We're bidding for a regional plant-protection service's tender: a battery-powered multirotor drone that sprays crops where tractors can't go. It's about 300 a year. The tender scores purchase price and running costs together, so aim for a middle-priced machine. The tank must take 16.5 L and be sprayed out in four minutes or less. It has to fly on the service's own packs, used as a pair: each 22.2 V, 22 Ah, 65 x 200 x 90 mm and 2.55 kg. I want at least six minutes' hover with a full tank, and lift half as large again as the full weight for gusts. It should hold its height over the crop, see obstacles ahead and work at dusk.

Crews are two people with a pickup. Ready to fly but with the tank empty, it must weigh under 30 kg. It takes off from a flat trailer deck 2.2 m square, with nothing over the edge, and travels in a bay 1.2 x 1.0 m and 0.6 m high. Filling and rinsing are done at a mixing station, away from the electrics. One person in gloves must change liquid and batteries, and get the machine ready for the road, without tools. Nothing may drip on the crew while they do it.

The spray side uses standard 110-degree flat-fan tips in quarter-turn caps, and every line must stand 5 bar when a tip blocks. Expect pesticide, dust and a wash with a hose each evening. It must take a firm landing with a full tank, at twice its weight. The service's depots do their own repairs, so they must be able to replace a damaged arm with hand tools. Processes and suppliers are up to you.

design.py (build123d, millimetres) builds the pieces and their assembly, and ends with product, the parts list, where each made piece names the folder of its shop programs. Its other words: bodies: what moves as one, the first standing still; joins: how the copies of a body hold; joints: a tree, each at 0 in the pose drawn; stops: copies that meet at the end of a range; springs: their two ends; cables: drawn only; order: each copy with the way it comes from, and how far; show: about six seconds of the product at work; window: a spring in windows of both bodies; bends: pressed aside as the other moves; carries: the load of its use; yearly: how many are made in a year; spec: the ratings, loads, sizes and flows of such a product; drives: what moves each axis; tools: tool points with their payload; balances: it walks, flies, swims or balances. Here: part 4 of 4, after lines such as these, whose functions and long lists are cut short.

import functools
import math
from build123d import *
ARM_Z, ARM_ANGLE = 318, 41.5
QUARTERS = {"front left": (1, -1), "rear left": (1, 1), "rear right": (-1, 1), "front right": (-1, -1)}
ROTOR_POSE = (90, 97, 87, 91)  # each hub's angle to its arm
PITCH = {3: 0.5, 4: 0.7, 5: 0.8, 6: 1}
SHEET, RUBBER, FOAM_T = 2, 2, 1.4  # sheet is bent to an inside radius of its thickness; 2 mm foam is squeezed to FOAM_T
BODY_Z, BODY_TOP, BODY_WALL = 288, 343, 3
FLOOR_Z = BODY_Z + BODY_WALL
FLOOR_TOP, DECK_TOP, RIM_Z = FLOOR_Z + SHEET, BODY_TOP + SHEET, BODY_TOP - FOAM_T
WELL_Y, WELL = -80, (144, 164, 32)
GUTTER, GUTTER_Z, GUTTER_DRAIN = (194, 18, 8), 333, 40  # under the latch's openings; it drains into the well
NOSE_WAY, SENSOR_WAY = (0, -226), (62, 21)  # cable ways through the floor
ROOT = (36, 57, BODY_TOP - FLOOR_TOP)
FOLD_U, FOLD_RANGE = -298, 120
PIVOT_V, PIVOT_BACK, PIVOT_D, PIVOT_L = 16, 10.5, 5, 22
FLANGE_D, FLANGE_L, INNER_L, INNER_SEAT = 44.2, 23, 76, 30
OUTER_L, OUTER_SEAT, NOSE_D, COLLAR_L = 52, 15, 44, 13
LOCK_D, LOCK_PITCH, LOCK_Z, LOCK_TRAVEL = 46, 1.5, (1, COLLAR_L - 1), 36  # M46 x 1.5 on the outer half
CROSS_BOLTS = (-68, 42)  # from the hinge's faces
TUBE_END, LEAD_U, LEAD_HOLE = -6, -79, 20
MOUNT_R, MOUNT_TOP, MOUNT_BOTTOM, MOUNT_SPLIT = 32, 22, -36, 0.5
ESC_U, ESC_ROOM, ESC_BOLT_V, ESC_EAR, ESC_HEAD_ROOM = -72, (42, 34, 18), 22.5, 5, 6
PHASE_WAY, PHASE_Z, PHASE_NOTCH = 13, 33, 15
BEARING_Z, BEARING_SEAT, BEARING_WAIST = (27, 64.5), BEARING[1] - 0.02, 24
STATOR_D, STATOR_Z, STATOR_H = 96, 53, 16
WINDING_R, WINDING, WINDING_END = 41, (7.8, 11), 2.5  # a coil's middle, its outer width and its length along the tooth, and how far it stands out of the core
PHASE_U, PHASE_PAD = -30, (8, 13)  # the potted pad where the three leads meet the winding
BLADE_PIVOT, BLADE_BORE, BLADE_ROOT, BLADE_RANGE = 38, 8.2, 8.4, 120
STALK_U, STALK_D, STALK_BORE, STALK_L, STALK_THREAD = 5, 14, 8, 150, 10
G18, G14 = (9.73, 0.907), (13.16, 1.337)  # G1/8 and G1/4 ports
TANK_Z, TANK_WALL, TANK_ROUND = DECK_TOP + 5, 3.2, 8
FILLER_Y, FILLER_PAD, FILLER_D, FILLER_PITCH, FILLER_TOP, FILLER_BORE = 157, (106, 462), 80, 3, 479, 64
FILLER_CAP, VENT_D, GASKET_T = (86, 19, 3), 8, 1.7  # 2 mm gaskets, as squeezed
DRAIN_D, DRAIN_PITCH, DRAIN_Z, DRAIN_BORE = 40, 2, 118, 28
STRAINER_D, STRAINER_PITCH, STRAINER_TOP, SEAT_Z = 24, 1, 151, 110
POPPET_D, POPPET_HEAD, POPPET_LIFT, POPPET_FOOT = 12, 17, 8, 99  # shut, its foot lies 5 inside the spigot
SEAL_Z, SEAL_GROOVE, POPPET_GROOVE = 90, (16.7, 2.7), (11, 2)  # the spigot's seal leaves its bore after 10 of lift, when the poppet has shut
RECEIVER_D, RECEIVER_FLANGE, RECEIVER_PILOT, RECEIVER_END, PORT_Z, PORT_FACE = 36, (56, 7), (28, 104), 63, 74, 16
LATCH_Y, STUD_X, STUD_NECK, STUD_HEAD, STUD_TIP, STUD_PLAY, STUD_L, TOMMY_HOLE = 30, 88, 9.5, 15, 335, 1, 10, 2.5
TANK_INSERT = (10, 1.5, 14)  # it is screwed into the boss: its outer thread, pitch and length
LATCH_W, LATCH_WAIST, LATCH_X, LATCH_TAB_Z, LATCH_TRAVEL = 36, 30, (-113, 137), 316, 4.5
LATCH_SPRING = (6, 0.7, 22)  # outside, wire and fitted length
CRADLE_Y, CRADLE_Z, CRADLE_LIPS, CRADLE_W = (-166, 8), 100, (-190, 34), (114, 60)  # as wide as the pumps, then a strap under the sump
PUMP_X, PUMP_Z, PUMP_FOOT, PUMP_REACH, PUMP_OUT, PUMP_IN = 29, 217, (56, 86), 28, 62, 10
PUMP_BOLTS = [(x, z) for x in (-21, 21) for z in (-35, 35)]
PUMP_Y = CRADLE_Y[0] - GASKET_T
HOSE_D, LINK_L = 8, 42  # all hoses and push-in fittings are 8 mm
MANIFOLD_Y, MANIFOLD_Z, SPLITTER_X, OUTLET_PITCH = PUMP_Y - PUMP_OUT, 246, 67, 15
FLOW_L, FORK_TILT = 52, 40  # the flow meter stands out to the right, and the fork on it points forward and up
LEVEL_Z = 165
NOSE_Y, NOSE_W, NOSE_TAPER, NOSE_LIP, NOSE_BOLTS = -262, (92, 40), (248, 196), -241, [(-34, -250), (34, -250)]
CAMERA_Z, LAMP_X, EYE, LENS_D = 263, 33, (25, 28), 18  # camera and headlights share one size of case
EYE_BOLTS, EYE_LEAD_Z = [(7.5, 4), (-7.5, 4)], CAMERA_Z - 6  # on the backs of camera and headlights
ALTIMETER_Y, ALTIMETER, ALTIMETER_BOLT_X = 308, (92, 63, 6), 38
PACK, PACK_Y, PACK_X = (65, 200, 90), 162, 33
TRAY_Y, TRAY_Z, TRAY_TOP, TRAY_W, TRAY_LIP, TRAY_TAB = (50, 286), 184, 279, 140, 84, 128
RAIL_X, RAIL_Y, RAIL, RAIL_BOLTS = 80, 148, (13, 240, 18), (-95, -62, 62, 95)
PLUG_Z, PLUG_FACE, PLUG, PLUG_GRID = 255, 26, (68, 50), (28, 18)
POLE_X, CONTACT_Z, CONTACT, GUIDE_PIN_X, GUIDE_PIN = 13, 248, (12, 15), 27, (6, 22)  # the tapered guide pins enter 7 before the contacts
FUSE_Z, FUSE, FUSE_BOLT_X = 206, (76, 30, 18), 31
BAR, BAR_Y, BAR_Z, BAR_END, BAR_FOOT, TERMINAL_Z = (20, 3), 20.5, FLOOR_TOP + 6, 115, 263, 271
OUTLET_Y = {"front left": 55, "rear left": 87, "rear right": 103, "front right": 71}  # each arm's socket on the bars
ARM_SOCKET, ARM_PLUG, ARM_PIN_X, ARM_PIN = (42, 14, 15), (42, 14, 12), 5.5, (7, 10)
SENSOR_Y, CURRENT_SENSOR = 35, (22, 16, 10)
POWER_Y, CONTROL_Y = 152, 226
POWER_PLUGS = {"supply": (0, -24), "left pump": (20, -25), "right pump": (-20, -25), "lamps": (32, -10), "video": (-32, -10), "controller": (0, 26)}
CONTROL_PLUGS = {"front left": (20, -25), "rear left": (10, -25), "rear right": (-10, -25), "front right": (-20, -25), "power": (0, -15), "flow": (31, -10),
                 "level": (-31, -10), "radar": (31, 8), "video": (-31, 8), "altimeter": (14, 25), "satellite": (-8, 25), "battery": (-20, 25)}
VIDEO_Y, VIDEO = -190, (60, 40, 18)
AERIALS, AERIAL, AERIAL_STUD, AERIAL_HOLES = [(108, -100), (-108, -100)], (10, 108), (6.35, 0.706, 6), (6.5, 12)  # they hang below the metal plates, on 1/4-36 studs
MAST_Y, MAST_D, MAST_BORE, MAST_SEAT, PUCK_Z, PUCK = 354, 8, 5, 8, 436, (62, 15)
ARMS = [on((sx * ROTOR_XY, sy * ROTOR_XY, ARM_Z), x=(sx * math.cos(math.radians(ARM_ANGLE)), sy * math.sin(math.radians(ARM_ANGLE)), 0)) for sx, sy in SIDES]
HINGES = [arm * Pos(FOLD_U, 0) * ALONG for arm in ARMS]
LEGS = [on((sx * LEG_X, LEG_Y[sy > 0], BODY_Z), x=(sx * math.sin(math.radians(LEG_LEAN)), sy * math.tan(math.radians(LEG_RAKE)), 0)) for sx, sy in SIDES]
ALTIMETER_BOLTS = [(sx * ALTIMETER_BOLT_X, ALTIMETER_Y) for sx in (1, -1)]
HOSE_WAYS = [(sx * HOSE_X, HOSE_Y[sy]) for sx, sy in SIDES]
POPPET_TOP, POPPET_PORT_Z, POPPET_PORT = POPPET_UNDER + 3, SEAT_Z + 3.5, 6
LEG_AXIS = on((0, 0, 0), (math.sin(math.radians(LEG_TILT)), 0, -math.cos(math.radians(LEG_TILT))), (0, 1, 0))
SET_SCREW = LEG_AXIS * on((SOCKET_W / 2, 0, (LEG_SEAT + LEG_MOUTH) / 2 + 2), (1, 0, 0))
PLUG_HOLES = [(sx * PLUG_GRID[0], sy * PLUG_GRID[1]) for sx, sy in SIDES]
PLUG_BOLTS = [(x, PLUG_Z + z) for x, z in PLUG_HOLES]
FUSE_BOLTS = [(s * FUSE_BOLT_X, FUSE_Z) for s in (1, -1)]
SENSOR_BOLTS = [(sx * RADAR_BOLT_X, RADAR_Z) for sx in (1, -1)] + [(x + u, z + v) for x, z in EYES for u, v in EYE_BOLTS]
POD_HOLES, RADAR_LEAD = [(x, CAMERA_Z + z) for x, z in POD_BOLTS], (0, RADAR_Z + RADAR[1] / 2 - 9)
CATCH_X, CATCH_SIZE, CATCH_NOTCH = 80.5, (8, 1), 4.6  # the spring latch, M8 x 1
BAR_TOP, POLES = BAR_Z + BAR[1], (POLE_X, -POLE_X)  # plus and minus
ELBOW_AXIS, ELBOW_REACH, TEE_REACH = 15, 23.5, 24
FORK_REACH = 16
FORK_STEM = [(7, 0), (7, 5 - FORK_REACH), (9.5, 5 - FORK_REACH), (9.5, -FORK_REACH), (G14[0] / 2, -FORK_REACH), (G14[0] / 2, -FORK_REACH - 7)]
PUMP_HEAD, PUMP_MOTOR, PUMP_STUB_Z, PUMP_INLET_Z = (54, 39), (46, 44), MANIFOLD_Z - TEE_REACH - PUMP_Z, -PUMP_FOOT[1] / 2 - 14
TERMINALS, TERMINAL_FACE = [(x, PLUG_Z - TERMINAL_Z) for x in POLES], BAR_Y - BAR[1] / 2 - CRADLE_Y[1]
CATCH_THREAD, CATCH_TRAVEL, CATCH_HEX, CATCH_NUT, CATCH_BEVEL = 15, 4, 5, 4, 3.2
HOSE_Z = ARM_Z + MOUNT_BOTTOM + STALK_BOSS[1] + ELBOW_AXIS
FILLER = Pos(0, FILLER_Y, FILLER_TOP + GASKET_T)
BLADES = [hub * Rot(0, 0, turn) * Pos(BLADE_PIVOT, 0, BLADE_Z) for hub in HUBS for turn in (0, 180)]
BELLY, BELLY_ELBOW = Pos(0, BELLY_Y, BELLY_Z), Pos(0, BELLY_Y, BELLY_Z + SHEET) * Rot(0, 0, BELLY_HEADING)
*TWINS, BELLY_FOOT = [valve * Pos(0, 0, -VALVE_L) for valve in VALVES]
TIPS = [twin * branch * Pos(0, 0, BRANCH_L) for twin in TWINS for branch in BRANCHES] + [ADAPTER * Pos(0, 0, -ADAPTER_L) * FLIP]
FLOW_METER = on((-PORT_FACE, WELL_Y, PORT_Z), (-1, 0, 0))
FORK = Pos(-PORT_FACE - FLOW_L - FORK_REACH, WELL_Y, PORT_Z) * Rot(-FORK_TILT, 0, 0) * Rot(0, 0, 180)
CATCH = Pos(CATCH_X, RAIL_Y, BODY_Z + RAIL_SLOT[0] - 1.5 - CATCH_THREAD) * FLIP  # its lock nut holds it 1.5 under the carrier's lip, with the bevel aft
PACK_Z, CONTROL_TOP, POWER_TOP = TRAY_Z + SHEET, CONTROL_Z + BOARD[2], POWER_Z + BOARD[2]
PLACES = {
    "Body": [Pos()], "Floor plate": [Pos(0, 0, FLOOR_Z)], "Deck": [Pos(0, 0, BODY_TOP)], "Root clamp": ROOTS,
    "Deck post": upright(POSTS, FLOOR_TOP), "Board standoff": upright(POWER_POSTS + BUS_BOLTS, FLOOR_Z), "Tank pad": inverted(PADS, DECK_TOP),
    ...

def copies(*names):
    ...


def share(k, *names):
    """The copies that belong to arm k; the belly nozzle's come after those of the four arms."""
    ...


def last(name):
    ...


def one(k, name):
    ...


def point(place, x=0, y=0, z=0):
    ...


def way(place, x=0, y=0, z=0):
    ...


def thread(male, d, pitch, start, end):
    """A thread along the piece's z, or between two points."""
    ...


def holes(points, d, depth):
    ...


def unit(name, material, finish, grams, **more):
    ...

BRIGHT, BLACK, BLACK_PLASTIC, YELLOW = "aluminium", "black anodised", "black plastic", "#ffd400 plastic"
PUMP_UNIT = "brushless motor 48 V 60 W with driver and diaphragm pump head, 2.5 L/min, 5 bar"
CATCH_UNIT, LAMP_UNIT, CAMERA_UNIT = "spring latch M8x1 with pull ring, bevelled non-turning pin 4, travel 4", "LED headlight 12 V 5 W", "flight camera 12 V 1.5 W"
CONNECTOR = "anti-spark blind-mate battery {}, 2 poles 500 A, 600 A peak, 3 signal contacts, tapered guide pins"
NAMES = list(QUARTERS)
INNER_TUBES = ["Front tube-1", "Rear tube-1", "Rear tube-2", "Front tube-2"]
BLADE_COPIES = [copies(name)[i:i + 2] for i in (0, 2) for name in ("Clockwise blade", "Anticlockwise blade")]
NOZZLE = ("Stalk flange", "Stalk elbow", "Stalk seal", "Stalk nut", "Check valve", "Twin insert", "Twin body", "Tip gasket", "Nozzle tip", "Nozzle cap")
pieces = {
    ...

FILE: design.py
    "Nozzle cap": unit("quarter-turn bayonet nozzle cap with keyed slot, for flat-fan tips", "PP", YELLOW, 13),
    "Cap vent": unit("snap-in air inlet valve 8 mm with silicone umbrella, opens at 5 mbar", "PP", BLACK_PLASTIC, 1),
    "Outlet seal": {"bought": "ORING 16.5x2"}, "Poppet seal": {"bought": "ORING 11x2"}, "Stalk seal": {"bought": "ORING 9.5x1.5"}, "Lock ring": {"bought": "ORING 35x2.4"},
    "Phase bush": unit("silicone cable bush for a 13 mm hole, bore 12, 10 long", "silicone", "black rubber", 0.2),
    "Fold guard": unit("braided PET cable sleeve 22 x 71", "fabric", "black fabric", 2, flexible=True),
    "Nose grommet": unit("rubber grommet for a 25 mm hole, 25 x 19, 2 mm panel", "rubber", "black rubber", 3, flexible=True),
    "Lead grommet": unit("rubber grommet for a 16 mm hole, 16 x 10, 2 mm panel", "rubber", "black rubber", 1.6, flexible=True),
    "Hose grommet": unit("rubber grommet for a 14 mm hole, 14 x 8, 2 mm panel", "rubber", "black rubber", 1.4, flexible=True),
    "Floor spacer": unit("aluminium round spacer M4 x 3, plain, outside 8", "aluminium", BRIGHT, 0.3),
    "Gel pad": unit("self-adhesive silicone gel damping pad 10 x 10 x 6", "silicone", "grey rubber", 0.6),
    "Strainer": unit("basket strainer M24x1, 50 mesh", "PP", "white plastic", 7, threads=[thread(True, STRAINER_D, STRAINER_PITCH, SEAT_Z + 2.5, DRAIN_Z)]),
    "Tank insert": unit("screw-in threaded insert for plastics, M6 inside, M10x1.5 outside, 14 long, stainless", "stainless steel", "stainless steel", 4.5,
                        threads=[thread(True, *TANK_INSERT[:2], 0, TANK_INSERT[2] - TANK_INSERT[1]), thread(False, 6, PITCH[6], 0, TANK_INSERT[2])]),
    "Tank pad": {"bought": "FOOT 20x5"},
    "Deck post": unit("hexagon standoff M4 x 50, female-female, 7 across flats, aluminium", "aluminium", BRIGHT, 4, threads=[thread(False, 4, 0.7, 0, ROOT[2])]),
    "Board standoff": {"bought": "STANDOFF M3x8"}, "Tray standoff": {"bought": "STANDOFF M3x8"},  # in the hardened stainless grade, which clinches into 7075 and 304
    "Flow meter": unit("turbine flow meter G1/4 with sealing rings, 0.3 to 6 L/min, 5 V", "acetal", BLACK_PLASTIC, 45, threads=[thread(True, *G14, 0, -6.5), thread(False, *G14, FLOW_L, FLOW_L - 10)]),
    "Suction fork": unit("push-in branch elbow G1/4 to two 8 mm tubes, swivelling", "pbt", BLACK_PLASTIC, 24, threads=[thread(True, *G14, (-FORK_REACH, 0, 0), (FORK_STEM[-1][1], 0, 0))]),
    "Pump tee": unit("push-in tee, 8 mm tube", "pbt", BLACK_PLASTIC, 12),
    "Splitter": unit("push-in branch elbow, 8 mm stem to three 8 mm tubes", "pbt", BLACK_PLASTIC, 19),
    "Priming valve": unit("automatic priming valve with 8 mm stem, vents air and shuts on liquid, 10 bar", "acetal", BLACK_PLASTIC, 6),
    "Pump": unit(PUMP_UNIT, "PA6-GF30", BLACK_PLASTIC, 340, threads=[thread(False, 4, 0.7, (x, 0, z), (x, -8, z)) for x, z in PUMP_BOLTS]),
    "Pump rotor": unit(PUMP_UNIT, "steel", "blackened steel", 70),
    "Level sensor": unit("capacitive liquid level sensor 5 V, self-adhesive", "ABS", BLACK_PLASTIC, 12),
    "Forward radar": unit("24 GHz obstacle radar 5 V 0.4 W, 34 x 34 degrees", "ABS", "#26262a plastic", 60, threads=holes([(x, 0) for x, z in SENSOR_BOLTS[:2]], 4, 8)),
    "Height radar": unit("24 GHz radar altimeter 5 V 1 W", "ABS", "#26262a plastic", 22, threads=holes([(x, 0) for x, y in ALTIMETER_BOLTS], 3, 4.5)),
    "Camera": unit(CAMERA_UNIT, "aluminium", BLACK, 33, threads=holes(EYE_BOLTS, 4, 8)), "Camera lens": unit(CAMERA_UNIT, "glass", "#1c1a2c plastic", 2),
    "Headlight": unit(LAMP_UNIT, "aluminium", BLACK, 40, threads=holes(EYE_BOLTS, 4, 8)), "Headlight lens": unit(LAMP_UNIT, "PC", "white plastic", 2),
    "Video link": unit("2.4 GHz video and control link 12 V 6 W, on an adhesive pad", "aluminium", BLACK, 70),
    "Aerial": unit("2.4 GHz flexible dipole aerial 2 dBi, bulkhead 1/4-36, with coaxial lead", "TPE", BLACK_PLASTIC, 11, threads=[thread(True, *AERIAL_STUD[:2], 0, AERIAL_STUD[2])]),
    "Aerial nut": unit("panel nut 1/4-36, 7.9 across flats, 1.8 high", "brass", "brass", 0.39, threads=[thread(False, *AERIAL_STUD[:2], 0, 1.8)]),
    "Satellite puck": unit("satellite receiver with compass 5 V 0.5 W", "ABS", "#4a4548 plastic", 40),
    "Battery pack": unit("lithium polymer pack 6S 22.2 V 22 Ah 25C, with balance lead, protection and thermistor", "lithium polymer", "#202226 plastic", 2550),
    "Battery strap": unit("hook-and-loop strap 18 x 650", "fabric", "black fabric", 14),
    "Battery plug": unit(CONNECTOR.format("plug, floating 1.5 mm, with bus bar terminals"), "PA6", BLACK_PLASTIC, 150,
                         threads=holes(PLUG_HOLES, 3, 8) + [thread(False, 6, 1, (x, y, TERMINAL_FACE), (x, y, TERMINAL_FACE - 9)) for x, y in TERMINALS]),
    "Battery socket": unit(CONNECTOR.format("socket, with 50 mm2 tails"), "PA6", BLACK_PLASTIC, 160, threads=holes(PLUG_HOLES, 3, 8)),
    "Main fuse": unit("MEGA fuse 70 V 500 A in a moulded holder with 50 mm2 tails", "PA6", BLACK_PLASTIC, 95, threads=holes([(x, 0) for x, z in FUSE_BOLTS], 3, 8)),
    "Arm socket": unit("keyed bus bar socket, 2 poles, 7 mm contacts, 150 A, M5 terminals", "PA6", BLACK_PLASTIC, 24, threads=holes([(x, 0) for x in POLES], 5, 9)),
    "Arm plug": unit("keyed latching angle plug, 2 poles, 7 mm contacts, 150 A", "PA6", BLACK_PLASTIC, 18),
    "Current sensor": unit("coreless Hall current sensor 600 A for a 20 x 3 bar, 3.3 V", "PA6", BLACK_PLASTIC, 8),
    "Carrier grip": unit("rubber edge trim for a 2 mm panel, 8 x 12, 60 long", "rubber", "black rubber", 5),
    "Catch body": unit(CATCH_UNIT, "stainless steel", "stainless steel", 6, threads=[thread(True, *CATCH_SIZE, -1, -CATCH_THREAD)]), "Catch pin": unit(CATCH_UNIT, "stainless pin with a PA6 knob", BLACK_PLASTIC, 6),
    # Every screw and made thread that isn't worked by hand is set with medium threadlocker, or in plastics with a grade for them
    **{name: {"bought": size, "finish": "stainless steel"} for name, size in {
        "Floor screw": "ISO7380 M4x10", "Deck screw": "ISO7380 M4x10", "Pinch screw": "ISO4762 M5x25", "Cross bolt": "ISO7380 M4x45", "Cross nut": "ISO10511 M4", "Mount screw": "ISO4762 M4x16",
        "Motor screw": "ISO7380 M4x12", "Housing screw": "ISO4762 M3x12", "Hub screw": "ISO7380 M4x40", "Stalk screw": "ISO4762 M3x16", "Pod screw": "TAPPING 2.9x9.5", "Leg screw": "ISO4762 M5x25",
        "Leg set screw": "ISO4026 M5x4", "Bracket screw": "ISO7380 M4x10", "Bracket nut": "CLINCH M4", "Stay screw": "ISO7380 M4x8", "Rail screw": "ISO7380 M4x12", "Pump screw": "ISO7380 M4x10", "Sensor screw": "ISO7380 M4x8",
        "Receiver screw": "ISO7380 M3x8", "Connector screw": "ISO7380 M3x8", "Altimeter screw": "ISO7380 M3x8", "Board screw": "ISO7380 M3x8", "Case screw": "ISO7380 M3x16", "Guide screw": "ISO7380 M3x6",
        "Sheet nut": "CLINCH M3", "Block screw": "ISO7380 M5x10", "Bus screw": "ISO7380 M5x10", "Terminal screw": "ISO7380 M6x10", "Catch nut": "ISO4035 M8x1", "Mast nut": "ISO4035 M10x1"}.items()},
}

CARRIER_SCREWS, STAY_SCREWS = copies("Connector screw")[:-len(PLUG_BOLTS)], copies("Connector screw")[-len(PLUG_BOLTS):]
bodies = {
    "frame": ["Body-1"],
    "tank": copies("Tank", "Tank grip", "Filler neck", "Drain neck", "Outlet", "Outlet gasket", "Outlet seal", "Strainer", "Poppet spring", "Tank boss", "Tank insert", "Tank stud"),
    "filler cap": copies("Filler cap", "Filler gasket", "Cap vent"), "poppet": copies("Poppet", "Poppet seal"), "latch": ["Latch slide-1"], "catch": ["Catch pin-1"],
    "batteries": copies("Battery carrier", "Carrier grip", "Battery pack", "Battery strap", "Battery socket", "Main fuse") + CARRIER_SCREWS,
    "left pump": ["Pump rotor-1"], "right pump": ["Pump rotor-2"],
}
joins = [
    *[[c, "Floor plate-1", "press"] for c in copies("Board standoff")], *[[c, "Deck-1", "press"] for c in copies("Sheet nut")],
    *[[c, ("Cradle-1", "Cradle-1", "Cradle stay-1", "Nose bracket-1", "Nose bracket-1")[k // 2], "press"] for k, c in enumerate(copies("Bracket nut"))],
    *[[c, f"Landing frame-{k // 2 + 1}", "press"] for k, c in enumerate(copies("Skid boot"))], *[[c, "Tank-1", "weld"] for c in copies("Tank boss")],
    *[[*share(k, "Twin body", "Twin insert"), "overmould"] for k in range(len(TWINS))],
    *[[f"Battery strap-{k}", other, "tie"] for k in (1, 2) for other in (f"Battery pack-{k}", "Battery carrier-1")],  # closed by hook and loop
    # a push-in collet grips each stub, stem and link
    *[[f"{a}-{k}", b, "press"] for k in (1, 2) for a, b in (("Pump tee", f"Pump-{k}"), ("Splitter", f"Pump tee-{k}"), ("Pump tee", "Link tube-1"))], ["Priming valve-1", "Splitter-1", "press"],
    *[[c, (copies("Twin body") + ["Belly adapter-1"])[k // 2], "snap"] for k, c in enumerate(copies("Nozzle cap"))],  # the lugs click past the caps' detents
    *[[c, "Body-1", "press"] for c in copies("Floor spacer")], *[[c, "Controller tray-1", "press"] for c in copies("Tray standoff")], ["Lift pin-1", "Receiver-1", "press"],
    *[[plug, socket, "press"] for plug, socket in zip(copies("Arm plug"), copies("Arm socket"))],  # sprung contacts grip the pins
    *[[c, "Bus block-1", "glue"] for c in copies("Bus bar")], ["Current sensor-1", "Bus bar-2", "glue"],  # by the potting
    *[[c, other, "glue"] for c in copies("Gel pad") for other in ("Floor plate-1", "Controller tray-1")],
    ["Well collar-1", "Floor plate-1", "glue"], ["Well seal-1", "Well collar-1", "glue"], ["Rim seal-1", "Body-1", "glue"], ["Carrier grip-1", "Battery carrier-1", "glue"], ["Tank grip-1", "Tank-1", "weld"],
    *[[c, "Floor plate-1", "snap"] for c in copies("Nose grommet", "Lead grommet", "Hose grommet")],
    ["Filler neck-1", "Tank-1", "weld"], ["Drain neck-1", "Tank-1", "weld"], ["Cap vent-1", "Filler cap-1", "snap"], ["Mast-1", "Mast foot-1", "glue"], ["Satellite puck-1", "Mast-1", "glue"],
    *[[c, "Deck-1", "glue"] for c in copies("Tank pad")], ["Level sensor-1", "Cradle stay-1", "glue"], ["Video link-1", "Floor plate-1", "glue"],  # by their own adhesive pads
    *[[f"Headlight lens-{k}", f"Headlight-{k}", "glue"] for k in (1, 2)], ["Camera lens-1", "Camera-1", "glue"],  # bonded by their makers
]
joints = [
    {"name": "latch", "type": "slide", "on": "frame", "moves": "latch", "at": [0, LATCH_Y, DECK_TOP + 1], "axis": [-1, 0, 0], "range": [0, LATCH_TRAVEL]},
    {"name": "tank", "type": "slide", "on": "frame", "moves": "tank", "at": [0, WELL_Y, SEAL_Z], "axis": [0, 0, 1], "range": [0, 275], "after": {"latch": LATCH_TRAVEL}, "comes_out": True,
     "holds_by": ["Latch slide-1", "Tank stud-1"]},
    {"name": "poppet", "type": "slide", "on": "tank", "moves": "poppet", "at": [0, WELL_Y, SEAL_Z], "axis": [0, 0, -1], "range": [0, POPPET_LIFT], "after": {"latch": LATCH_TRAVEL, "tank": 40}},
    {"name": "filler cap", "type": "screw", "on": "tank", "moves": "filler cap", "at": point(FILLER), "axis": [0, 0, 1], "pitch": FILLER_PITCH, "range": [0, 1800], "comes_out": True},
    {"name": "catch", "type": "slide", "on": "frame", "moves": "catch", "at": point(CATCH), "axis": [0, 0, -1], "range": [0, CATCH_TRAVEL]},
    {"name": "batteries", "type": "slide", "on": "frame", "moves": "batteries", "at": [0, RAIL_Y, TRAY_TOP - 1], "axis": [0, 1, 0], "range": [0, 230], "after": {"catch": CATCH_TRAVEL}, "comes_out": True,
     "holds_by": ["Catch pin-1", "Battery carrier-1"]},
    *[{"name": name, "type": "hinge", "on": "frame", "moves": name, "at": point(place), "axis": [0, 0, 1]} for name, place in zip(("left pump", "right pump"), PLACES["Pump rotor"])],
]
stops = [{"joint": "latch", "at": 0, "between": ["Latch slide-1", "Latch guide-1"]}, {"joint": "latch", "at": LATCH_TRAVEL, "between": ["Latch slide-1", "Latch guide-1"]},
         {"joint": "tank", "at": 0, "between": ["Tank-1", "Tank pad-3"]}, {"joint": "batteries", "at": 0, "between": ["Battery plug-1", "Battery socket-1"]},
         {"joint": "poppet", "at": POPPET_LIFT, "between": ["Poppet seal-1", "Outlet-1"]}]
drives = [{"joint": name, "by": [f"Pump-{k}", f"Pump rotor-{k}"], "rated": 0.15, "peak": 0.3, "speed": 21000, "brake": False} for k, name in ((1, "left pump"), (2, "right pump"))]
# A sleeve turns and slides on the inner half of its hinge. Its thread is on the outer half, which it leaves after LOCK_TURN degrees; it is then pulled back to the cross bolt
LOCK_TURN = 360 * (LOCK_Z[1] - LOCK_Z[0]) / LOCK_PITCH
STOWED = {}
for k, name in enumerate(NAMES):
    arm, rotor, lock, fold = (f"{name} {part}" for part in ("arm", "rotor", "lock", "fold"))
    blades = [f"{name} blade {n}" for n in (1, 2)]
    STOWED[name] = {blades[0]: 90 - (ROTOR_POSE[k] - 90), blades[1]: -90 - (ROTOR_POSE[k] - 90)}  # both lie along the arm
    bodies[lock] = share(k, "Lock sleeve")
    bodies[arm] = share(k, "Cross bush", "Cross bolt", "Cross nut")[1::2] + share(k, "Outer hinge", "Fold guard", "Outer tube", "Mount top", "Mount dowel", "Mount bottom", "End cap", "Mount screw", "Controller housing", "Speed controller",
                                                                                "Housing screw", "Motor base", "Phase bush", "Stator", "Motor screw", "Bearing outer ring", "Stalk", "Stalk screw", *NOZZLE)
    bodies[rotor] = share(k, "Magnet ring", "Bell", "Motor shaft", "Bearing inner ring", "Shim", "Circlip", "Hub", "Hub plate", "Hub screw", "Blade screw", "Blade washer", "Friction washer", "Wave washer")
    joins += [[INNER_TUBES[k], one(k, "Root clamp"), "clamp"], [INNER_TUBES[k], one(k, "Inner hinge"), "glue"], [one(k, "Outer tube"), one(k, "Outer hinge"), "glue"], [one(k, "Hinge pin"), one(k, "Inner hinge"), "press"],
              *[[one(k, a), one(k, b), "clamp"] for a in ("Outer tube", "End cap") for b in ("Mount top", "Mount bottom")],
              [one(k, "Fold guard"), one(k, "Outer hinge"), "glue"], [one(k, "Mount dowel"), one(k, "Mount top"), "press"], [one(k, "Phase bush"), one(k, "Motor base"), "glue"],
              [one(k, "Speed controller"), one(k, "Controller housing"), "glue"], [one(k, "Stator"), one(k, "Motor base"), "glue"], [one(k, "Magnet ring"), one(k, "Bell"), "glue"], [one(k, "Motor shaft"), one(k, "Bell"), "press"],
              *[[c, one(k, "Motor base"), "press"] for c in share(k, "Bearing outer ring")],
              *[[c, one(k, "Motor shaft"), "press"] for c in share(k, "Bearing inner ring")]]  # the inner rings are a push fit between shim and circlip
    joints += [{"name": lock, "type": "turn-slide", "on": "frame", "moves": lock, "at": point(HINGES[k]), "axis": way(ARMS[k], -1), "range": [0, LOCK_TRAVEL], "holds_by": share(k, "Lock ring", "Lock sleeve")},
               {"name": fold, "type": "hinge", "on": "frame", "moves": arm, "at": point(HINGES[k], PIVOT_V, 0, -PIVOT_BACK), "axis": [0, 0, 1], "range": [0, FOLD_RANGE], "after": {f"{lock}.slide": LOCK_TRAVEL, **STOWED[name]},
                "holds_by": [one(k, "Lock sleeve"), one(k, "Outer hinge")]},
               {"name": rotor, "type": "hinge", "on": arm, "moves": rotor, "at": point(ARMS[k], z=BEARING_Z[1]), "axis": [0, 0, 1]}]
    stops += [{"joint": fold, "at": at, "between": [one(k, "Outer hinge"), one(k, "Inner hinge")]} for at in (0, FOLD_RANGE)]
    stops += [{"joint": f"{lock}.slide", "at": at, "between": [one(k, "Lock sleeve"), other]} for at, other in ((0, one(k, "Inner hinge")), (LOCK_TRAVEL, share(k, "Cross bolt")[0]))]
    drives += [{"joint": rotor, "by": share(k, "Stator", "Magnet ring"), "rated": 4.7, "peak": 10, "speed": 29280, "brake": False}]
    for n, (blade, copy) in enumerate(zip(blades, BLADE_COPIES[k])):
        bodies[blade] = [copy]
        joints += [{"name": blade, "type": "hinge", "on": rotor, "moves": blade, "at": point(BLADES[2 * k + n]), "axis": [0, 0, 1], "range": [-BLADE_RANGE, BLADE_RANGE], "holds_by": [share(k, "Friction washer")[n], copy]}]
        stops += [{"joint": blade, "at": at, "between": [copy, one(k, "Hub")]} for at in (-BLADE_RANGE, BLADE_RANGE)]


def lead(d, finish, *runs):
    """A cable or hose through corners, each rounded to 3.3 diameters. Each run is a body and the corners on it."""
    corners = [(body, Vector(p)) for body, *points in runs for p in points]
    heading = [(b[1] - a[1]).normalized() for a, b in zip(corners, corners[1:])]
    through = [(*corners[0], heading[0])]
    for (body, p), before, after in zip(corners[1:], heading, heading[1:]):
        half = math.radians(before.get_angle(after)) / 2
        reach = 3.3 * d * math.tan(half)
        if half < 0.02:
            through += [(body, p, after)]
        else:
            middle = p + (after - before).normalized() * 3.3 * d * (1 / math.cos(half) - 1)
            through += [(body, p - before * reach, before), *[(body, middle, (before + after).normalized())] * (half > 0.45), (body, p + after * reach, after)]
    through += [(*corners[-1], heading[-1])]
    return {"d": d, "finish": finish, "through": [[body, [round(v, 2) for v in p], [round(v, 4) for v in t]] for body, p, t in through]}


def at_power(name, z=POWER_TOP, aside=0):
    return POWER_PLUGS[name][0] + aside, POWER_Y + POWER_PLUGS[name][1], z


def at_control(name, z=CONTROL_TOP, aside=0):
    return CONTROL_PLUGS[name][0] + aside, CONTROL_Y + CONTROL_PLUGS[name][1], z


def lane(k, v, z, x):
    """Where a lead that runs in arm k, v beside and z above its axis, is x from the craft's middle."""
    start = point(ARMS[k], 0, v, z)
    return point(ARMS[k], (x - abs(start[0])) / math.cos(math.radians(ARM_ANGLE)), v, z)


def coil(k, v, z, start, pitch, turns):
    """The corners of a lead that lies in a loose helix in arm k's tube."""
    steps, swell = 6 * turns, COIL_R / math.hypot(v, z)
    grown = [SPREAD + (swell - SPREAD) * min(1, i / 2, (steps - i) / 2) for i in range(steps + 1)]
    return [point(ARMS[k] * Rot(60 * i, 0, 0), start + i * pitch / 6, g * v, g * z) for i, g in enumerate(grown)]


def in_arm(k, v, z, *ends):
    """The runs of a lead across arm k's hinge and on to its end. It swerves round the cross bushes, and three coils give it 40 mm of slack for the fold."""
    inner, outer = (point(ARMS[k], FOLD_U + u, SPREAD * v, SPREAD * z) for u in CROSS_BOLTS)
    return (("frame", *coil(k, v, z, FOLD_U - 260, 87, 2), inner, point(ARMS[k], FOLD_U - INNER_SEAT - 16, v, z)),
            (f"{NAMES[k]} arm", point(ARMS[k], FOLD_U + OUTER_SEAT + 3, v, z), outer, *coil(k, v, z, FOLD_U + 62, 96, 1), point(ARMS[k], LEAD_U - 40, v, z), *[point(ARMS[k], *end) for end in ends]))


# Rails
#   44.4 V 4 A, from the bars' ends through a 7 A fuse on the power board: pumps and converters. No motor current crosses a board.
#   12 V 2 A, from the power board's first converter: video link, camera, and the headlights through the board's switch.
#   5 V 2 A, from its second converter: flight controller, which makes 3.3 V and feeds its sensors.
# Loads and inputs
#   Four motors: three short 10 AWG PTFE leads each from their speed controllers; these take an 8 AWG PTFE pair from a 150 A plug on the bars and a pulse lead from the flight controller, through the arm.
#     Each pulse lead ends on an optocoupler, so that no motor current returns through it.
#   Two pumps: their own drivers, each on a fused plug of the power board, with the flight controller's pulse in the same lead.
#   Both radars, satellite puck, video link, flow meter and level sensor: a plug each on the flight controller. The camera and both aerials plug into the video link.
#   The current sensor and both packs' thermistors: the flight controller's battery plug. It counts the charge, holds the total to 480 A, and arms the motors only on the pilot's command.
# Liquid: receiver, flow meter, suction fork, pumps, pump tees, splitters, arms, stalks; no hose has a joint inside the body. The link tube joins both pumps' outlets, so all nine tips see one pressure: 5 L/min at 2.6 bar.
#   The splitters' lowest outlets take the belly nozzle's hose and the priming valve, which lets the air out ahead of the check valves.
RED, DARK, GREY, HOSE = "red rubber", "black rubber", "grey rubber", "black plastic"
LEAD_V, LEAD_Z, SIGNAL_V, SIGNAL_Z, HOSE_DROP = 3, 5.2, 7.4, 3.8, HOSE_Z - ARM_Z
SPREAD, COIL_R = 1.35, 11.5
HIGH, MID, LOW, ARCH = GUTTER_Z - 5, 316, FLOOR_TOP + 7, 324  # the layers of thin leads in the body; hoses and sensors' leads arch at ARCH
PACK_FRONT, MOUTH_Y = PACK_Y - PACK[1] / 2, MANIFOLD_Y + TEE_REACH
cables = []
for k, (name, (sx, sy)) in enumerate(QUARTERS.items()):
    for finish, v in ((RED, LEAD_V), (DARK, -LEAD_V)):
        y, z, x = OUTLET_Y[name] + sx * v, ARM_Z + LEAD_Z, 81.5 + sx * v
        entry = abs(point(ARMS[k], 0, v)[0]) - (point(ARMS[k], 0, v)[1] - y) / math.tan(math.radians(ARM_ANGLE))
        inside = [(sx * x, y, z), lane(k, v, LEAD_Z, x)] if sy < 0 else [lane(k, v, LEAD_Z, entry)]
        cables += [lead(5, finish, ("frame", (sx * ARM_PLUG[0] / 2, y, z), *inside), *in_arm(k, v, LEAD_Z, (LEAD_U + 2, v, LEAD_Z), (LEAD_U + 2, v, MOUNT_TOP)))]
    v = sx * SIGNAL_V
    inside = [(sx * 26, 120, HIGH), (sx * 30, 70, HIGH), (sx * 83, 15, HIGH), (sx * 83, -80, HIGH), (sx * 91, -105, HIGH - 4), lane(k, v, SIGNAL_Z, 91)] if sy < 0 else [(sx * 17, 150, HIGH - 3), lane(k, v, SIGNAL_Z, 40)]
    cables += [lead(3, GREY, ("frame", at_control(name), at_control(name, HIGH), *inside), *in_arm(k, v, SIGNAL_Z, (LEAD_U, v, SIGNAL_Z), (LEAD_U, v, MOUNT_TOP)))]
    (x, y), z = HOSE_WAYS[k], MANIFOLD_Z + OUTLET_PITCH * (sy < 0)
    inside = [lane(k, 0, HOSE_DROP, 88)] if sy < 0 else [(x, 60, HOSE_Z + 1), lane(k, 0, HOSE_DROP, 38)]
    cables += [lead(HOSE_D, HOSE, ("frame", (sx * SPLITTER_X, MOUTH_Y, z), (sx * SPLITTER_X, -185, z), (x, -140, z), (x, y, z), (x, y, ARCH), *inside), *in_arm(k, 0, HOSE_DROP, (STALK_U - ELBOW_REACH, 0, HOSE_DROP)))]
    cables += [lead(3.5, DARK, (f"{name} arm", *[point(ARMS[k], u, v, z) for u, z in ((ESC_U + ESC_ROOM[0] / 2, PHASE_Z), (PHASE_U, PHASE_Z), (PHASE_U, STATOR_Z - WINDING_END))])) for v in (-4, 0, 4)]


def past_well(sx, z, end=39):
    """The corners of a lead from the nose, round the well's collar and under the rear hose."""
    return [(sx * x, y, z) for x, y in ((48, -174), (79, -149), (79, 40), (end, 72))]

for sx, finish, pump, aerial in zip((1, -1), (RED, DARK), ("left pump", "right pump"), AERIALS):
    x, y = sx * PUMP_X, PUMP_Y - PUMP_IN
    cables += [lead(13, colour, ("batteries", (sx * POLE_X, PACK_FRONT, z), (sx * POLE_X, TRAY_Y[0], z))) for colour, z in ((finish, CONTACT_Z), (DARK, FUSE_Z))]
    cables += [lead(2, GREY, ("batteries", (sx * POLE_X, PACK_FRONT, PLUG_Z + 10), (sx * POLE_X, TRAY_Y[0], PLUG_Z + 10))),
               lead(2.5, finish, ("frame", *[(sx * POLE_X, BAR_END - 2.5, z) for z in (BAR_TOP, MID + 2)], at_power("supply", MID + 2, 2 * sx), at_power("supply", aside=2 * sx))),
               lead(HOSE_D, HOSE, ("frame", *[point(FORK, 0, TEE_REACH + out, -sx * OUTLET_PITCH / 2) for out in (0, 40 + 6 * sx)], (-87, y, 122 - 10 * sx), (x, y, 131), (x, y, PUMP_Z + PUMP_INLET_Z))),
               lead(4, DARK, ("frame", *[point(Pos(x, PUMP_Y - PUMP_REACH, 257) * Rot(0, 0, -30 * sx), 0, -r) for r in (PUMP_MOTOR[0] / 2, 37)], (sx * 6, -224, 284), (sx * 6, -224, 310), (sx * 34, -215, 306), *past_well(sx, LOW, 33),
                              (sx * 30, 100, MID), at_power(pump, MID), at_power(pump))),
               lead(2, DARK, ("frame", (sx * LAMP_X, NOSE_Y, EYE_LEAD_Z), (sx * LAMP_X, -250, EYE_LEAD_Z), (sx * 5, -240, CAMERA_Z), (sx * 5, -231, 280), (sx * 5, -231, MID + sx), (37, -218, 312 + sx),
                              *past_well(1, LOW + 5 + sx), (37, 112, 310 + sx), at_power("lamps", 311 + sx, sx), at_power("lamps", aside=sx))),
               lead(2, DARK, ("frame", (*aerial, FLOOR_Z + AERIAL_STUD[2]), (*aerial, 309.5), (sx * 80, -112, 309.5), (sx * 78, -150, 311), (sx * 50, -173, 311), (sx * 52, VIDEO_Y, MID),
                              (sx * 24, VIDEO_Y + 8, MID + 4), (sx * 24, VIDEO_Y + 8, FLOOR_TOP + VIDEO[2])))]
OVER_LEADS = [(48, -175, HIGH), (78, -150, HIGH), (78, 13, HIGH), (40, 42, HIGH), (34, 70, HIGH + 6)]
VIDEO_TOP, FLOW_X, (SENSOR_X, WAY_Y) = FLOOR_TOP + VIDEO[2], -PORT_FACE - FLOW_L / 2, SENSOR_WAY
cables += [
    lead(HOSE_D, HOSE, ("frame", *[(-SPLITTER_X, y, MANIFOLD_Z - OUTLET_PITCH) for y in (MOUTH_Y, -176)], *[point(BELLY_ELBOW, u, 0, ELBOW_AXIS) for u in (70, ELBOW_REACH)])),
    lead(3, GREY, ("frame", at_power("controller"), at_power("controller", ARCH - 3), at_control("power", ARCH - 3), at_control("power"))),
    lead(3, GREY, ("frame", (0, NOSE_Y, EYE_LEAD_Z), (0, -240, EYE_LEAD_Z), (0, -232, 280), (0, -232, ARCH - 2), (-10, VIDEO_Y - 10, ARCH - 2), (-10, VIDEO_Y - 10, VIDEO_TOP))),
    lead(3, GREY, ("frame", (0, NOSE_Y, RADAR_LEAD[1]), (0, -219, RADAR_LEAD[1]), (0, -219, HIGH), *OVER_LEADS, at_control("radar", HIGH + 6), at_control("radar"))),
    lead(3, GREY, ("frame", (-10, VIDEO_Y, VIDEO_TOP), (-10, VIDEO_Y, HIGH), *[(-x, y, z) for x, y, z in OVER_LEADS], at_control("video", HIGH + 6), at_control("video"))),
    lead(3, DARK, ("frame", (-VIDEO[0] / 2, VIDEO_Y, LOW + 5), (-42, VIDEO_Y, LOW + 5), *past_well(-1, LOW + 5), (-37, 112, 310), at_power("video", 311), at_power("video"))),
    lead(3, DARK, ("frame", (FLOW_X, WELL_Y + 18, PORT_Z), (FLOW_X, -40, PORT_Z), (0, WAY_Y, CRADLE_Z - 6), (20, WAY_Y, LEVEL_Z - 20), (SENSOR_X, WAY_Y, 200), (SENSOR_X, WAY_Y, MID), (42, 58, MID), (39, 150, MID),
                   at_control("flow", ARCH), at_control("flow"))),
    lead(3, GREY, ("frame", (0, CRADLE_Y[1] - SHEET, LEVEL_Z), (0, WAY_Y, LEVEL_Z), (-SENSOR_X - 2.5, WAY_Y, LEVEL_Z), (-SENSOR_X - 2.5, WAY_Y, MID), (-43, 60, MID), (-40, 150, MID),
                   at_control("level", ARCH), at_control("level"))),
    lead(2, GREY, ("frame", (-PLUG[0] / 2, WAY_Y, PLUG_Z + 10), (2.5 - SENSOR_X, WAY_Y, PLUG_Z + 10), (2.5 - SENSOR_X, WAY_Y, MID), (-39.5, 58, MID), (-37, 140, MID), (-26, 185, ARCH - 2),
                   at_control("battery", ARCH - 2, -1), at_control("battery", aside=-1))),
    lead(2, GREY, ("frame", *[(POLES[1], SENSOR_Y, z) for z in (BAR_TOP + CURRENT_SENSOR[2], MID + 4)], (-36, 44, MID), (-34, 140, MID), (-23.5, 185, ARCH - 2),
                   at_control("battery", ARCH - 2, 1), at_control("battery", aside=1))),
    lead(3, GREY, ("frame", (0, ALTIMETER_Y, BODY_Z), (0, ALTIMETER_Y, ARCH - 2), at_control("altimeter", ARCH - 2), at_control("altimeter"))),
    lead(3, GREY, ("frame", (0, MAST_Y, PUCK_Z), (0, MAST_Y, ARCH + 2), at_control("satellite", ARCH + 2), at_control("satellite"))),
]

ABOVE, BELOW, AHEAD, BEHIND, RIGHT = [0, 0, 1], [0, 0, -1], [0, -1, 0], [0, 1, 0], [-1, 0, 0]


def put(names, side=None, travel=60, **more):
    return {"put": [names] if isinstance(names, str) else names, **({"from": side, "travel": travel} if side else {}), **more}


def group(name, *steps):
    return {"group": name, "steps": list(steps)}


def tip_steps(n):
    (gasket, tip, cap), out = (copies(name)[n] for name in ("Tip gasket", "Nozzle tip", "Nozzle cap")), way(TIPS[n], z=1)
    return [put(gasket, out, 30), group(f"tip {n + 1}", put(cap), put(tip, way(TIPS[n], z=-1), 30)), put(f"@tip {n + 1}", out, 30, turn={"at": point(TIPS[n]), "axis": out, "angle": -90})]


def nozzle_steps(k):
    # The twin body is moulded round its insert, not put on it
    return [group(f"stalk {k + 1}", put(one(k, "Stalk")), put(one(k, "Stalk nut"), ABOVE, 30), put(one(k, "Stalk seal"), ABOVE, 20)), put(f"@stalk {k + 1}", BELOW), put(one(k, "Check valve"), BELOW),
            group(f"twin {k + 1}", put(one(k, "Twin insert")), put(one(k, "Twin body"), BELOW, 30)), put(f"@twin {k + 1}", BELOW), *tip_steps(2 * k), *tip_steps(2 * k + 1)]


order = [put("Body-1"), put(copies("Floor spacer"), BELOW, 10),
         group("floor", put("Floor plate-1"), put(copies("Board standoff"), BELOW), put(copies("Nose grommet", "Lead grommet", "Hose grommet"), BELOW, 8), put(copies("Root clamp", "Deck post"), ABOVE),
               put(copies("Floor screw"), BELOW)), put("@floor", ABOVE, 90), put(copies("Leg block"), ABOVE, 70), put(copies("Leg spacer"), BELOW, 10)]
for n, ends in enumerate(((0, 1), (3, 2))):
    frame = f"Landing frame-{n + 1}"
    order += [group(f"skid {n + 1}", put(frame), put(copies("Skid boot")[2 * n:2 * n + 2], along=frame),
                    *[step for k in ends for step in (put(one(k, "Leg socket"), way(LEGS[k] * LEG_AXIS, z=-1)), put(one(k, "Leg set screw"), way(LEGS[k] * SET_SCREW, z=1), 20))]), put(f"@skid {n + 1}", BELOW)]
order += [
    put(copies("Leg screw"), BELOW, 40),
    group("stay", put("Cradle stay-1"), put(copies("Bracket nut")[4:6], BELOW, 15), put("Level sensor-1", AHEAD, 20), put("Battery plug-1", BEHIND), put(STAY_SCREWS, AHEAD, 20)),
    # The manifold is pushed together along its line, then lowered on to both pumps' stubs
    group("manifold", put("Link tube-1"), *[put(f"{name}-{k}", [sx, 0, 0]) for k, sx in ((1, 1), (2, -1)) for name in ("Pump tee", "Splitter")], put("Priming valve-1", BEHIND, 30)),
    group("cradle", put("Cradle-1"), put(copies("Bracket nut")[:2], AHEAD, 15), put(copies("Bracket nut")[2:4], BELOW, 15), group("receiver", put("Receiver-1"), put("Lift pin-1", ABOVE, 40)), put("@receiver", BELOW),
          put(copies("Receiver screw"), ABOVE, 20), put("Flow meter-1", RIGHT), put("Suction fork-1", RIGHT),
          put(copies("Pump pad"), AHEAD), put(["Pump-1", "Pump rotor-1"], AHEAD), put(["Pump-2", "Pump rotor-2"], AHEAD), put(copies("Pump screw"), BEHIND, 20),
          put("@manifold", path=[[0, 0, 20], [0, -120, 0]]), put("@stay", BEHIND), put(copies("Stay screw")[:2], BEHIND, 20)), put("@cradle", BELOW),
    group("nose", put("Nose bracket-1"), put(copies("Bracket nut")[6:8], BELOW, 10), put(copies("Bracket nut")[8:], AHEAD, 10), put("Forward radar-1", AHEAD), put(["Camera-1", "Camera lens-1"], AHEAD),
          *[put([f"Headlight-{k}", f"Headlight lens-{k}"], AHEAD) for k in (1, 2)], put(copies("Sensor screw"), BEHIND, 15), put("Nose pod-1", AHEAD), put(copies("Pod screw"), BEHIND, 15),
          put("Belly elbow-1", ABOVE, 30), *[put(last(name), BELOW) for name in ("Stalk nut", "Check valve", "Belly adapter")], *tip_steps(len(TIPS) - 1)), put("@nose", AHEAD, 120),
    put(copies("Bracket screw"), ABOVE, 70), put(copies("Stay screw")[2:], BEHIND, 20), put(copies("Rail", "Height radar", "Aerial"), BELOW), put(copies("Rail screw", "Altimeter screw", "Aerial nut"), ABOVE, 70),
    group("bars", put("Arm socket-1"), put(copies("Bus bar"), BELOW, 20), put(copies("Arm socket")[1:] + ["Current sensor-1"], ABOVE, 20), put(copies("Bus screw"), BELOW, 20), put("Bus block-1", BELOW)),
    put("@bars", ABOVE, 90), put(copies("Terminal screw"), BEHIND, 30), put(copies("Board screw")[4:], ABOVE, 70), put("Well collar-1", ABOVE, 70),
]
for k, name in enumerate(NAMES):
    out, back, left, right = way(ARMS[k], 1), way(ARMS[k], -1), way(ARMS[k], 0, 1), way(ARMS[k], 0, -1)
    (outer_1, outer_2), (inner_1, inner_2), (shim_1, shim_2) = (share(k, piece) for piece in ("Bearing outer ring", "Bearing inner ring", "Fold shim"))
    order += [
        # The disc springs go into the fork on a slave pin, squeezed in pliers
        group(f"{name} tongue", put(one(k, "Outer hinge")), put(one(k, "Fold guard"), back, 30), *[put(c, ABOVE, 10) for c in (shim_1, *share(k, "Fold spring"), shim_2)]),
        group(f"{name} arm", put(one(k, "Inner hinge")), put(f"@{name} tongue", out, 80), put(one(k, "Hinge pin"), ABOVE, 40), put(one(k, "Lock ring"), back, 70), put(one(k, "Lock sleeve"), back, 100),
              put(INNER_TUBES[k], back), put(one(k, "Outer tube"), out), put(share(k, "Cross bush"), left), put(share(k, "Cross bolt"), left), put(share(k, "Cross nut"), right, 15)),
        put(f"@{name} arm", out, 280), put(share(k, "Key screw", "Pinch screw"), ABOVE),
        group(f"{name} saddle", put(one(k, "Mount top")), put(one(k, "Mount dowel"), ABOVE, 15), put(one(k, "Speed controller"), ABOVE), put(one(k, "Controller housing"), ABOVE), put(share(k, "Housing screw"), ABOVE)),
        group(f"{name} bell", put(one(k, "Bell")), put(one(k, "Motor shaft"), ABOVE, 70), put(one(k, "Magnet ring"), BELOW), put(one(k, "Shim"), BELOW)),
        group(f"{name} motor", put(one(k, "Motor base")), put([outer_1, inner_1], BELOW, 30), put([outer_2, inner_2], ABOVE, 30), put(one(k, "Phase bush"), back, 20), put(one(k, "Stator"), ABOVE),
              put(f"@{name} bell", ABOVE, 70), put(one(k, "Circlip"), BELOW, 20), put(f"@{name} saddle", BELOW), put(share(k, "Motor screw"), BELOW, 40)),
        group(f"{name} flange", put(one(k, "Stalk flange")), put(one(k, "Stalk elbow"), ABOVE)),
        group(f"{name} keel", put(one(k, "Mount bottom")), put(f"@{name} flange", BELOW), put(share(k, "Stalk screw"), BELOW), put(one(k, "End cap"), ABOVE)),
        put(f"@{name} keel", out, 80), put(f"@{name} motor", ABOVE), put(share(k, "Mount screw"), BELOW), *nozzle_steps(k),
    ]
order += [
    put(copies("Arm plug", "Power board", "Video link", "Gel pad"), ABOVE, 70), put(copies("Board screw")[:4], ABOVE),
    group("controller", put("Controller tray-1"), put(copies("Tray standoff"), BELOW, 15), put("Flight controller-1", ABOVE, 20), put("Controller case-1", ABOVE, 30), put(copies("Case screw"), ABOVE, 30)),
    put("@controller", ABOVE, 70), put(copies("Rim seal", "Well seal"), ABOVE, 10),
    group("deck", put("Deck-1"), put(copies("Sheet nut"), BELOW, 10), put(copies("Tank pad"), ABOVE, 10), put("Latch slide-1", ABOVE), put("Latch spring-1", ABOVE, 15), put(copies("Latch guide"), ABOVE, 15),
          put(copies("Guide screw"), ABOVE, 15), put("Mast foot-1", ABOVE, 20), put("Mast nut-1", BELOW, 20), put("Mast-1", ABOVE, 30), put("Satellite puck-1", ABOVE, 30)),
    put("@deck", ABOVE), put(copies("Deck screw", "Block screw"), ABOVE, 20),
]
for k in range(4):
    stack = (share(k, "Hub"), share(k, "Blade washer"), BLADE_COPIES[k], share(k, "Friction washer"), share(k, "Wave washer"), share(k, "Hub plate"), share(k, "Hub screw", "Blade screw"))
    order += [put(layer, ABOVE) for layer in stack]
order += [
    group("batteries", put("Battery carrier-1"), put(["Battery socket-1", "Main fuse-1"], AHEAD), put(CARRIER_SCREWS, BEHIND, 15), put("Carrier grip-1", path=[[0, 0, -10], [0, 30, 0]]),
          put(copies("Battery pack"), ABOVE, 110), put(copies("Battery strap"), in_place="threaded")),
    put("@batteries", BEHIND, 260), group("catch", put(["Catch body-1", "Catch pin-1"]), put("Catch nut-1", ABOVE, 20)), put("@catch", BELOW, 30),
    group("outlet", put("Outlet-1"), put("Outlet seal-1", BELOW, 20), group("poppet", put("Poppet-1"), put("Poppet seal-1", BELOW)), put("@poppet", ABOVE), put("Poppet spring-1", ABOVE), put("Strainer-1", ABOVE), put("Outlet gasket-1", ABOVE)),
    group("cap", put("Filler cap-1"), put("Cap vent-1", BELOW, 20), put("Filler gasket-1", BELOW, 30)),
    group("tank", put("Tank-1"), put(copies("Tank boss", "Drain neck"), BELOW, 20), put(copies("Filler neck", "Tank grip"), ABOVE, 20), put(copies("Tank insert"), BELOW, 30), put(copies("Tank stud"), BELOW, 30),
          put("@outlet", BELOW), put("@cap", ABOVE, 30)),
    put("@tank", ABOVE, 295, aside={"Latch slide-1": [-LATCH_TRAVEL, 0, 0]}),
]

ALL_STOWED = {blade: angle for blades in STOWED.values() for blade, angle in blades.items()}


def spin(turns, pumps=0):
    return {**{f"{name} rotor": 360 * turns * (1 if k % 2 else -1) for k, name in enumerate(NAMES)}, "left pump": 360 * pumps, "right pump": 360 * pumps}


def locks(slide, turn):
    return {f"{name} lock.{motion}": value for name in NAMES for motion, value in (("slide", slide), ("turn", turn))}


product = {
    "name": "Agricultural spraying quadcopter",
    "yearly": 300,
    "pieces": pieces, "bodies": bodies, "joins": joins, "joints": joints, "stops": stops, "drives": drives, "cables": cables, "order": order,
    "springs": [{"copy": "Latch spring-1", "from": ["frame", [-LATCH_SPRING[2] / 2, LATCH_Y, DECK_TOP]], "to": ["latch", [LATCH_SPRING[2] / 2, LATCH_Y, DECK_TOP]], "window": True},
                {"copy": "Poppet spring-1", "from": ["tank", [0, WELL_Y, STRAINER_TOP]], "to": ["poppet", [0, WELL_Y, POPPET_TOP]]}],
    "bends": [[one(k, "Fold guard"), other] for k in range(len(ARMS)) for other in (*share(k, "Inner hinge", "Lock ring"), INNER_TUBES[k])],
    "balances": True,
    "tools": [{"on": "Tank-1", "at": [0, 0, TANK_Z + 30], "payload_kg": 16.5}],
    "show": [{"move": spin(1), "seconds": 0.8}, {"move": spin(7, 6), "seconds": 2.2, "steady": True},
             {"move": {**ALL_STOWED, **locks(LOCK_Z[1] - LOCK_Z[0], LOCK_TURN)}, "seconds": 0.7}, {"move": locks(LOCK_TRAVEL, LOCK_TURN), "seconds": 0.2}, {"move": {f"{name} fold": FOLD_RANGE for name in NAMES}, "seconds": 1},
             {"move": {f"{name} fold": 0 for name in NAMES}, "seconds": 1}, {"move": locks(LOCK_Z[1] - LOCK_Z[0], LOCK_TURN), "seconds": 0.2},
             {"move": {**dict.fromkeys(ALL_STOWED, 0), **locks(0, 0)}, "seconds": 0.7}],
    "carries": [{"on": ["Tank-1"], "newtons": 165}],
    "spec": {"grams": 24800, "size": [None, None, 480], "volts": 44.4,
             "loads": [{"on": "Hub-1", "newtons": 191, "way": ABOVE}, {"in": "Twin body-1", "bar": 5}],
             "flows": [{"of": "water", "bar": 0.1, "in": [0, WELL_Y, STRAINER_TOP + 20], "out": point(FLOW_METER), "open": {"poppet": 0},
                        "shut": {"latch": LATCH_TRAVEL, "tank": 40, "poppet": POPPET_LIFT}, "bore": 2},
                       {"of": "water", "bar": 5, "in": point(PLACES["Stalk elbow"][0], ELBOW_REACH - 2, 0, ELBOW_AXIS), "out": point(TIPS[0], z=GASKET_T + 3), "bore": 5}]},
}
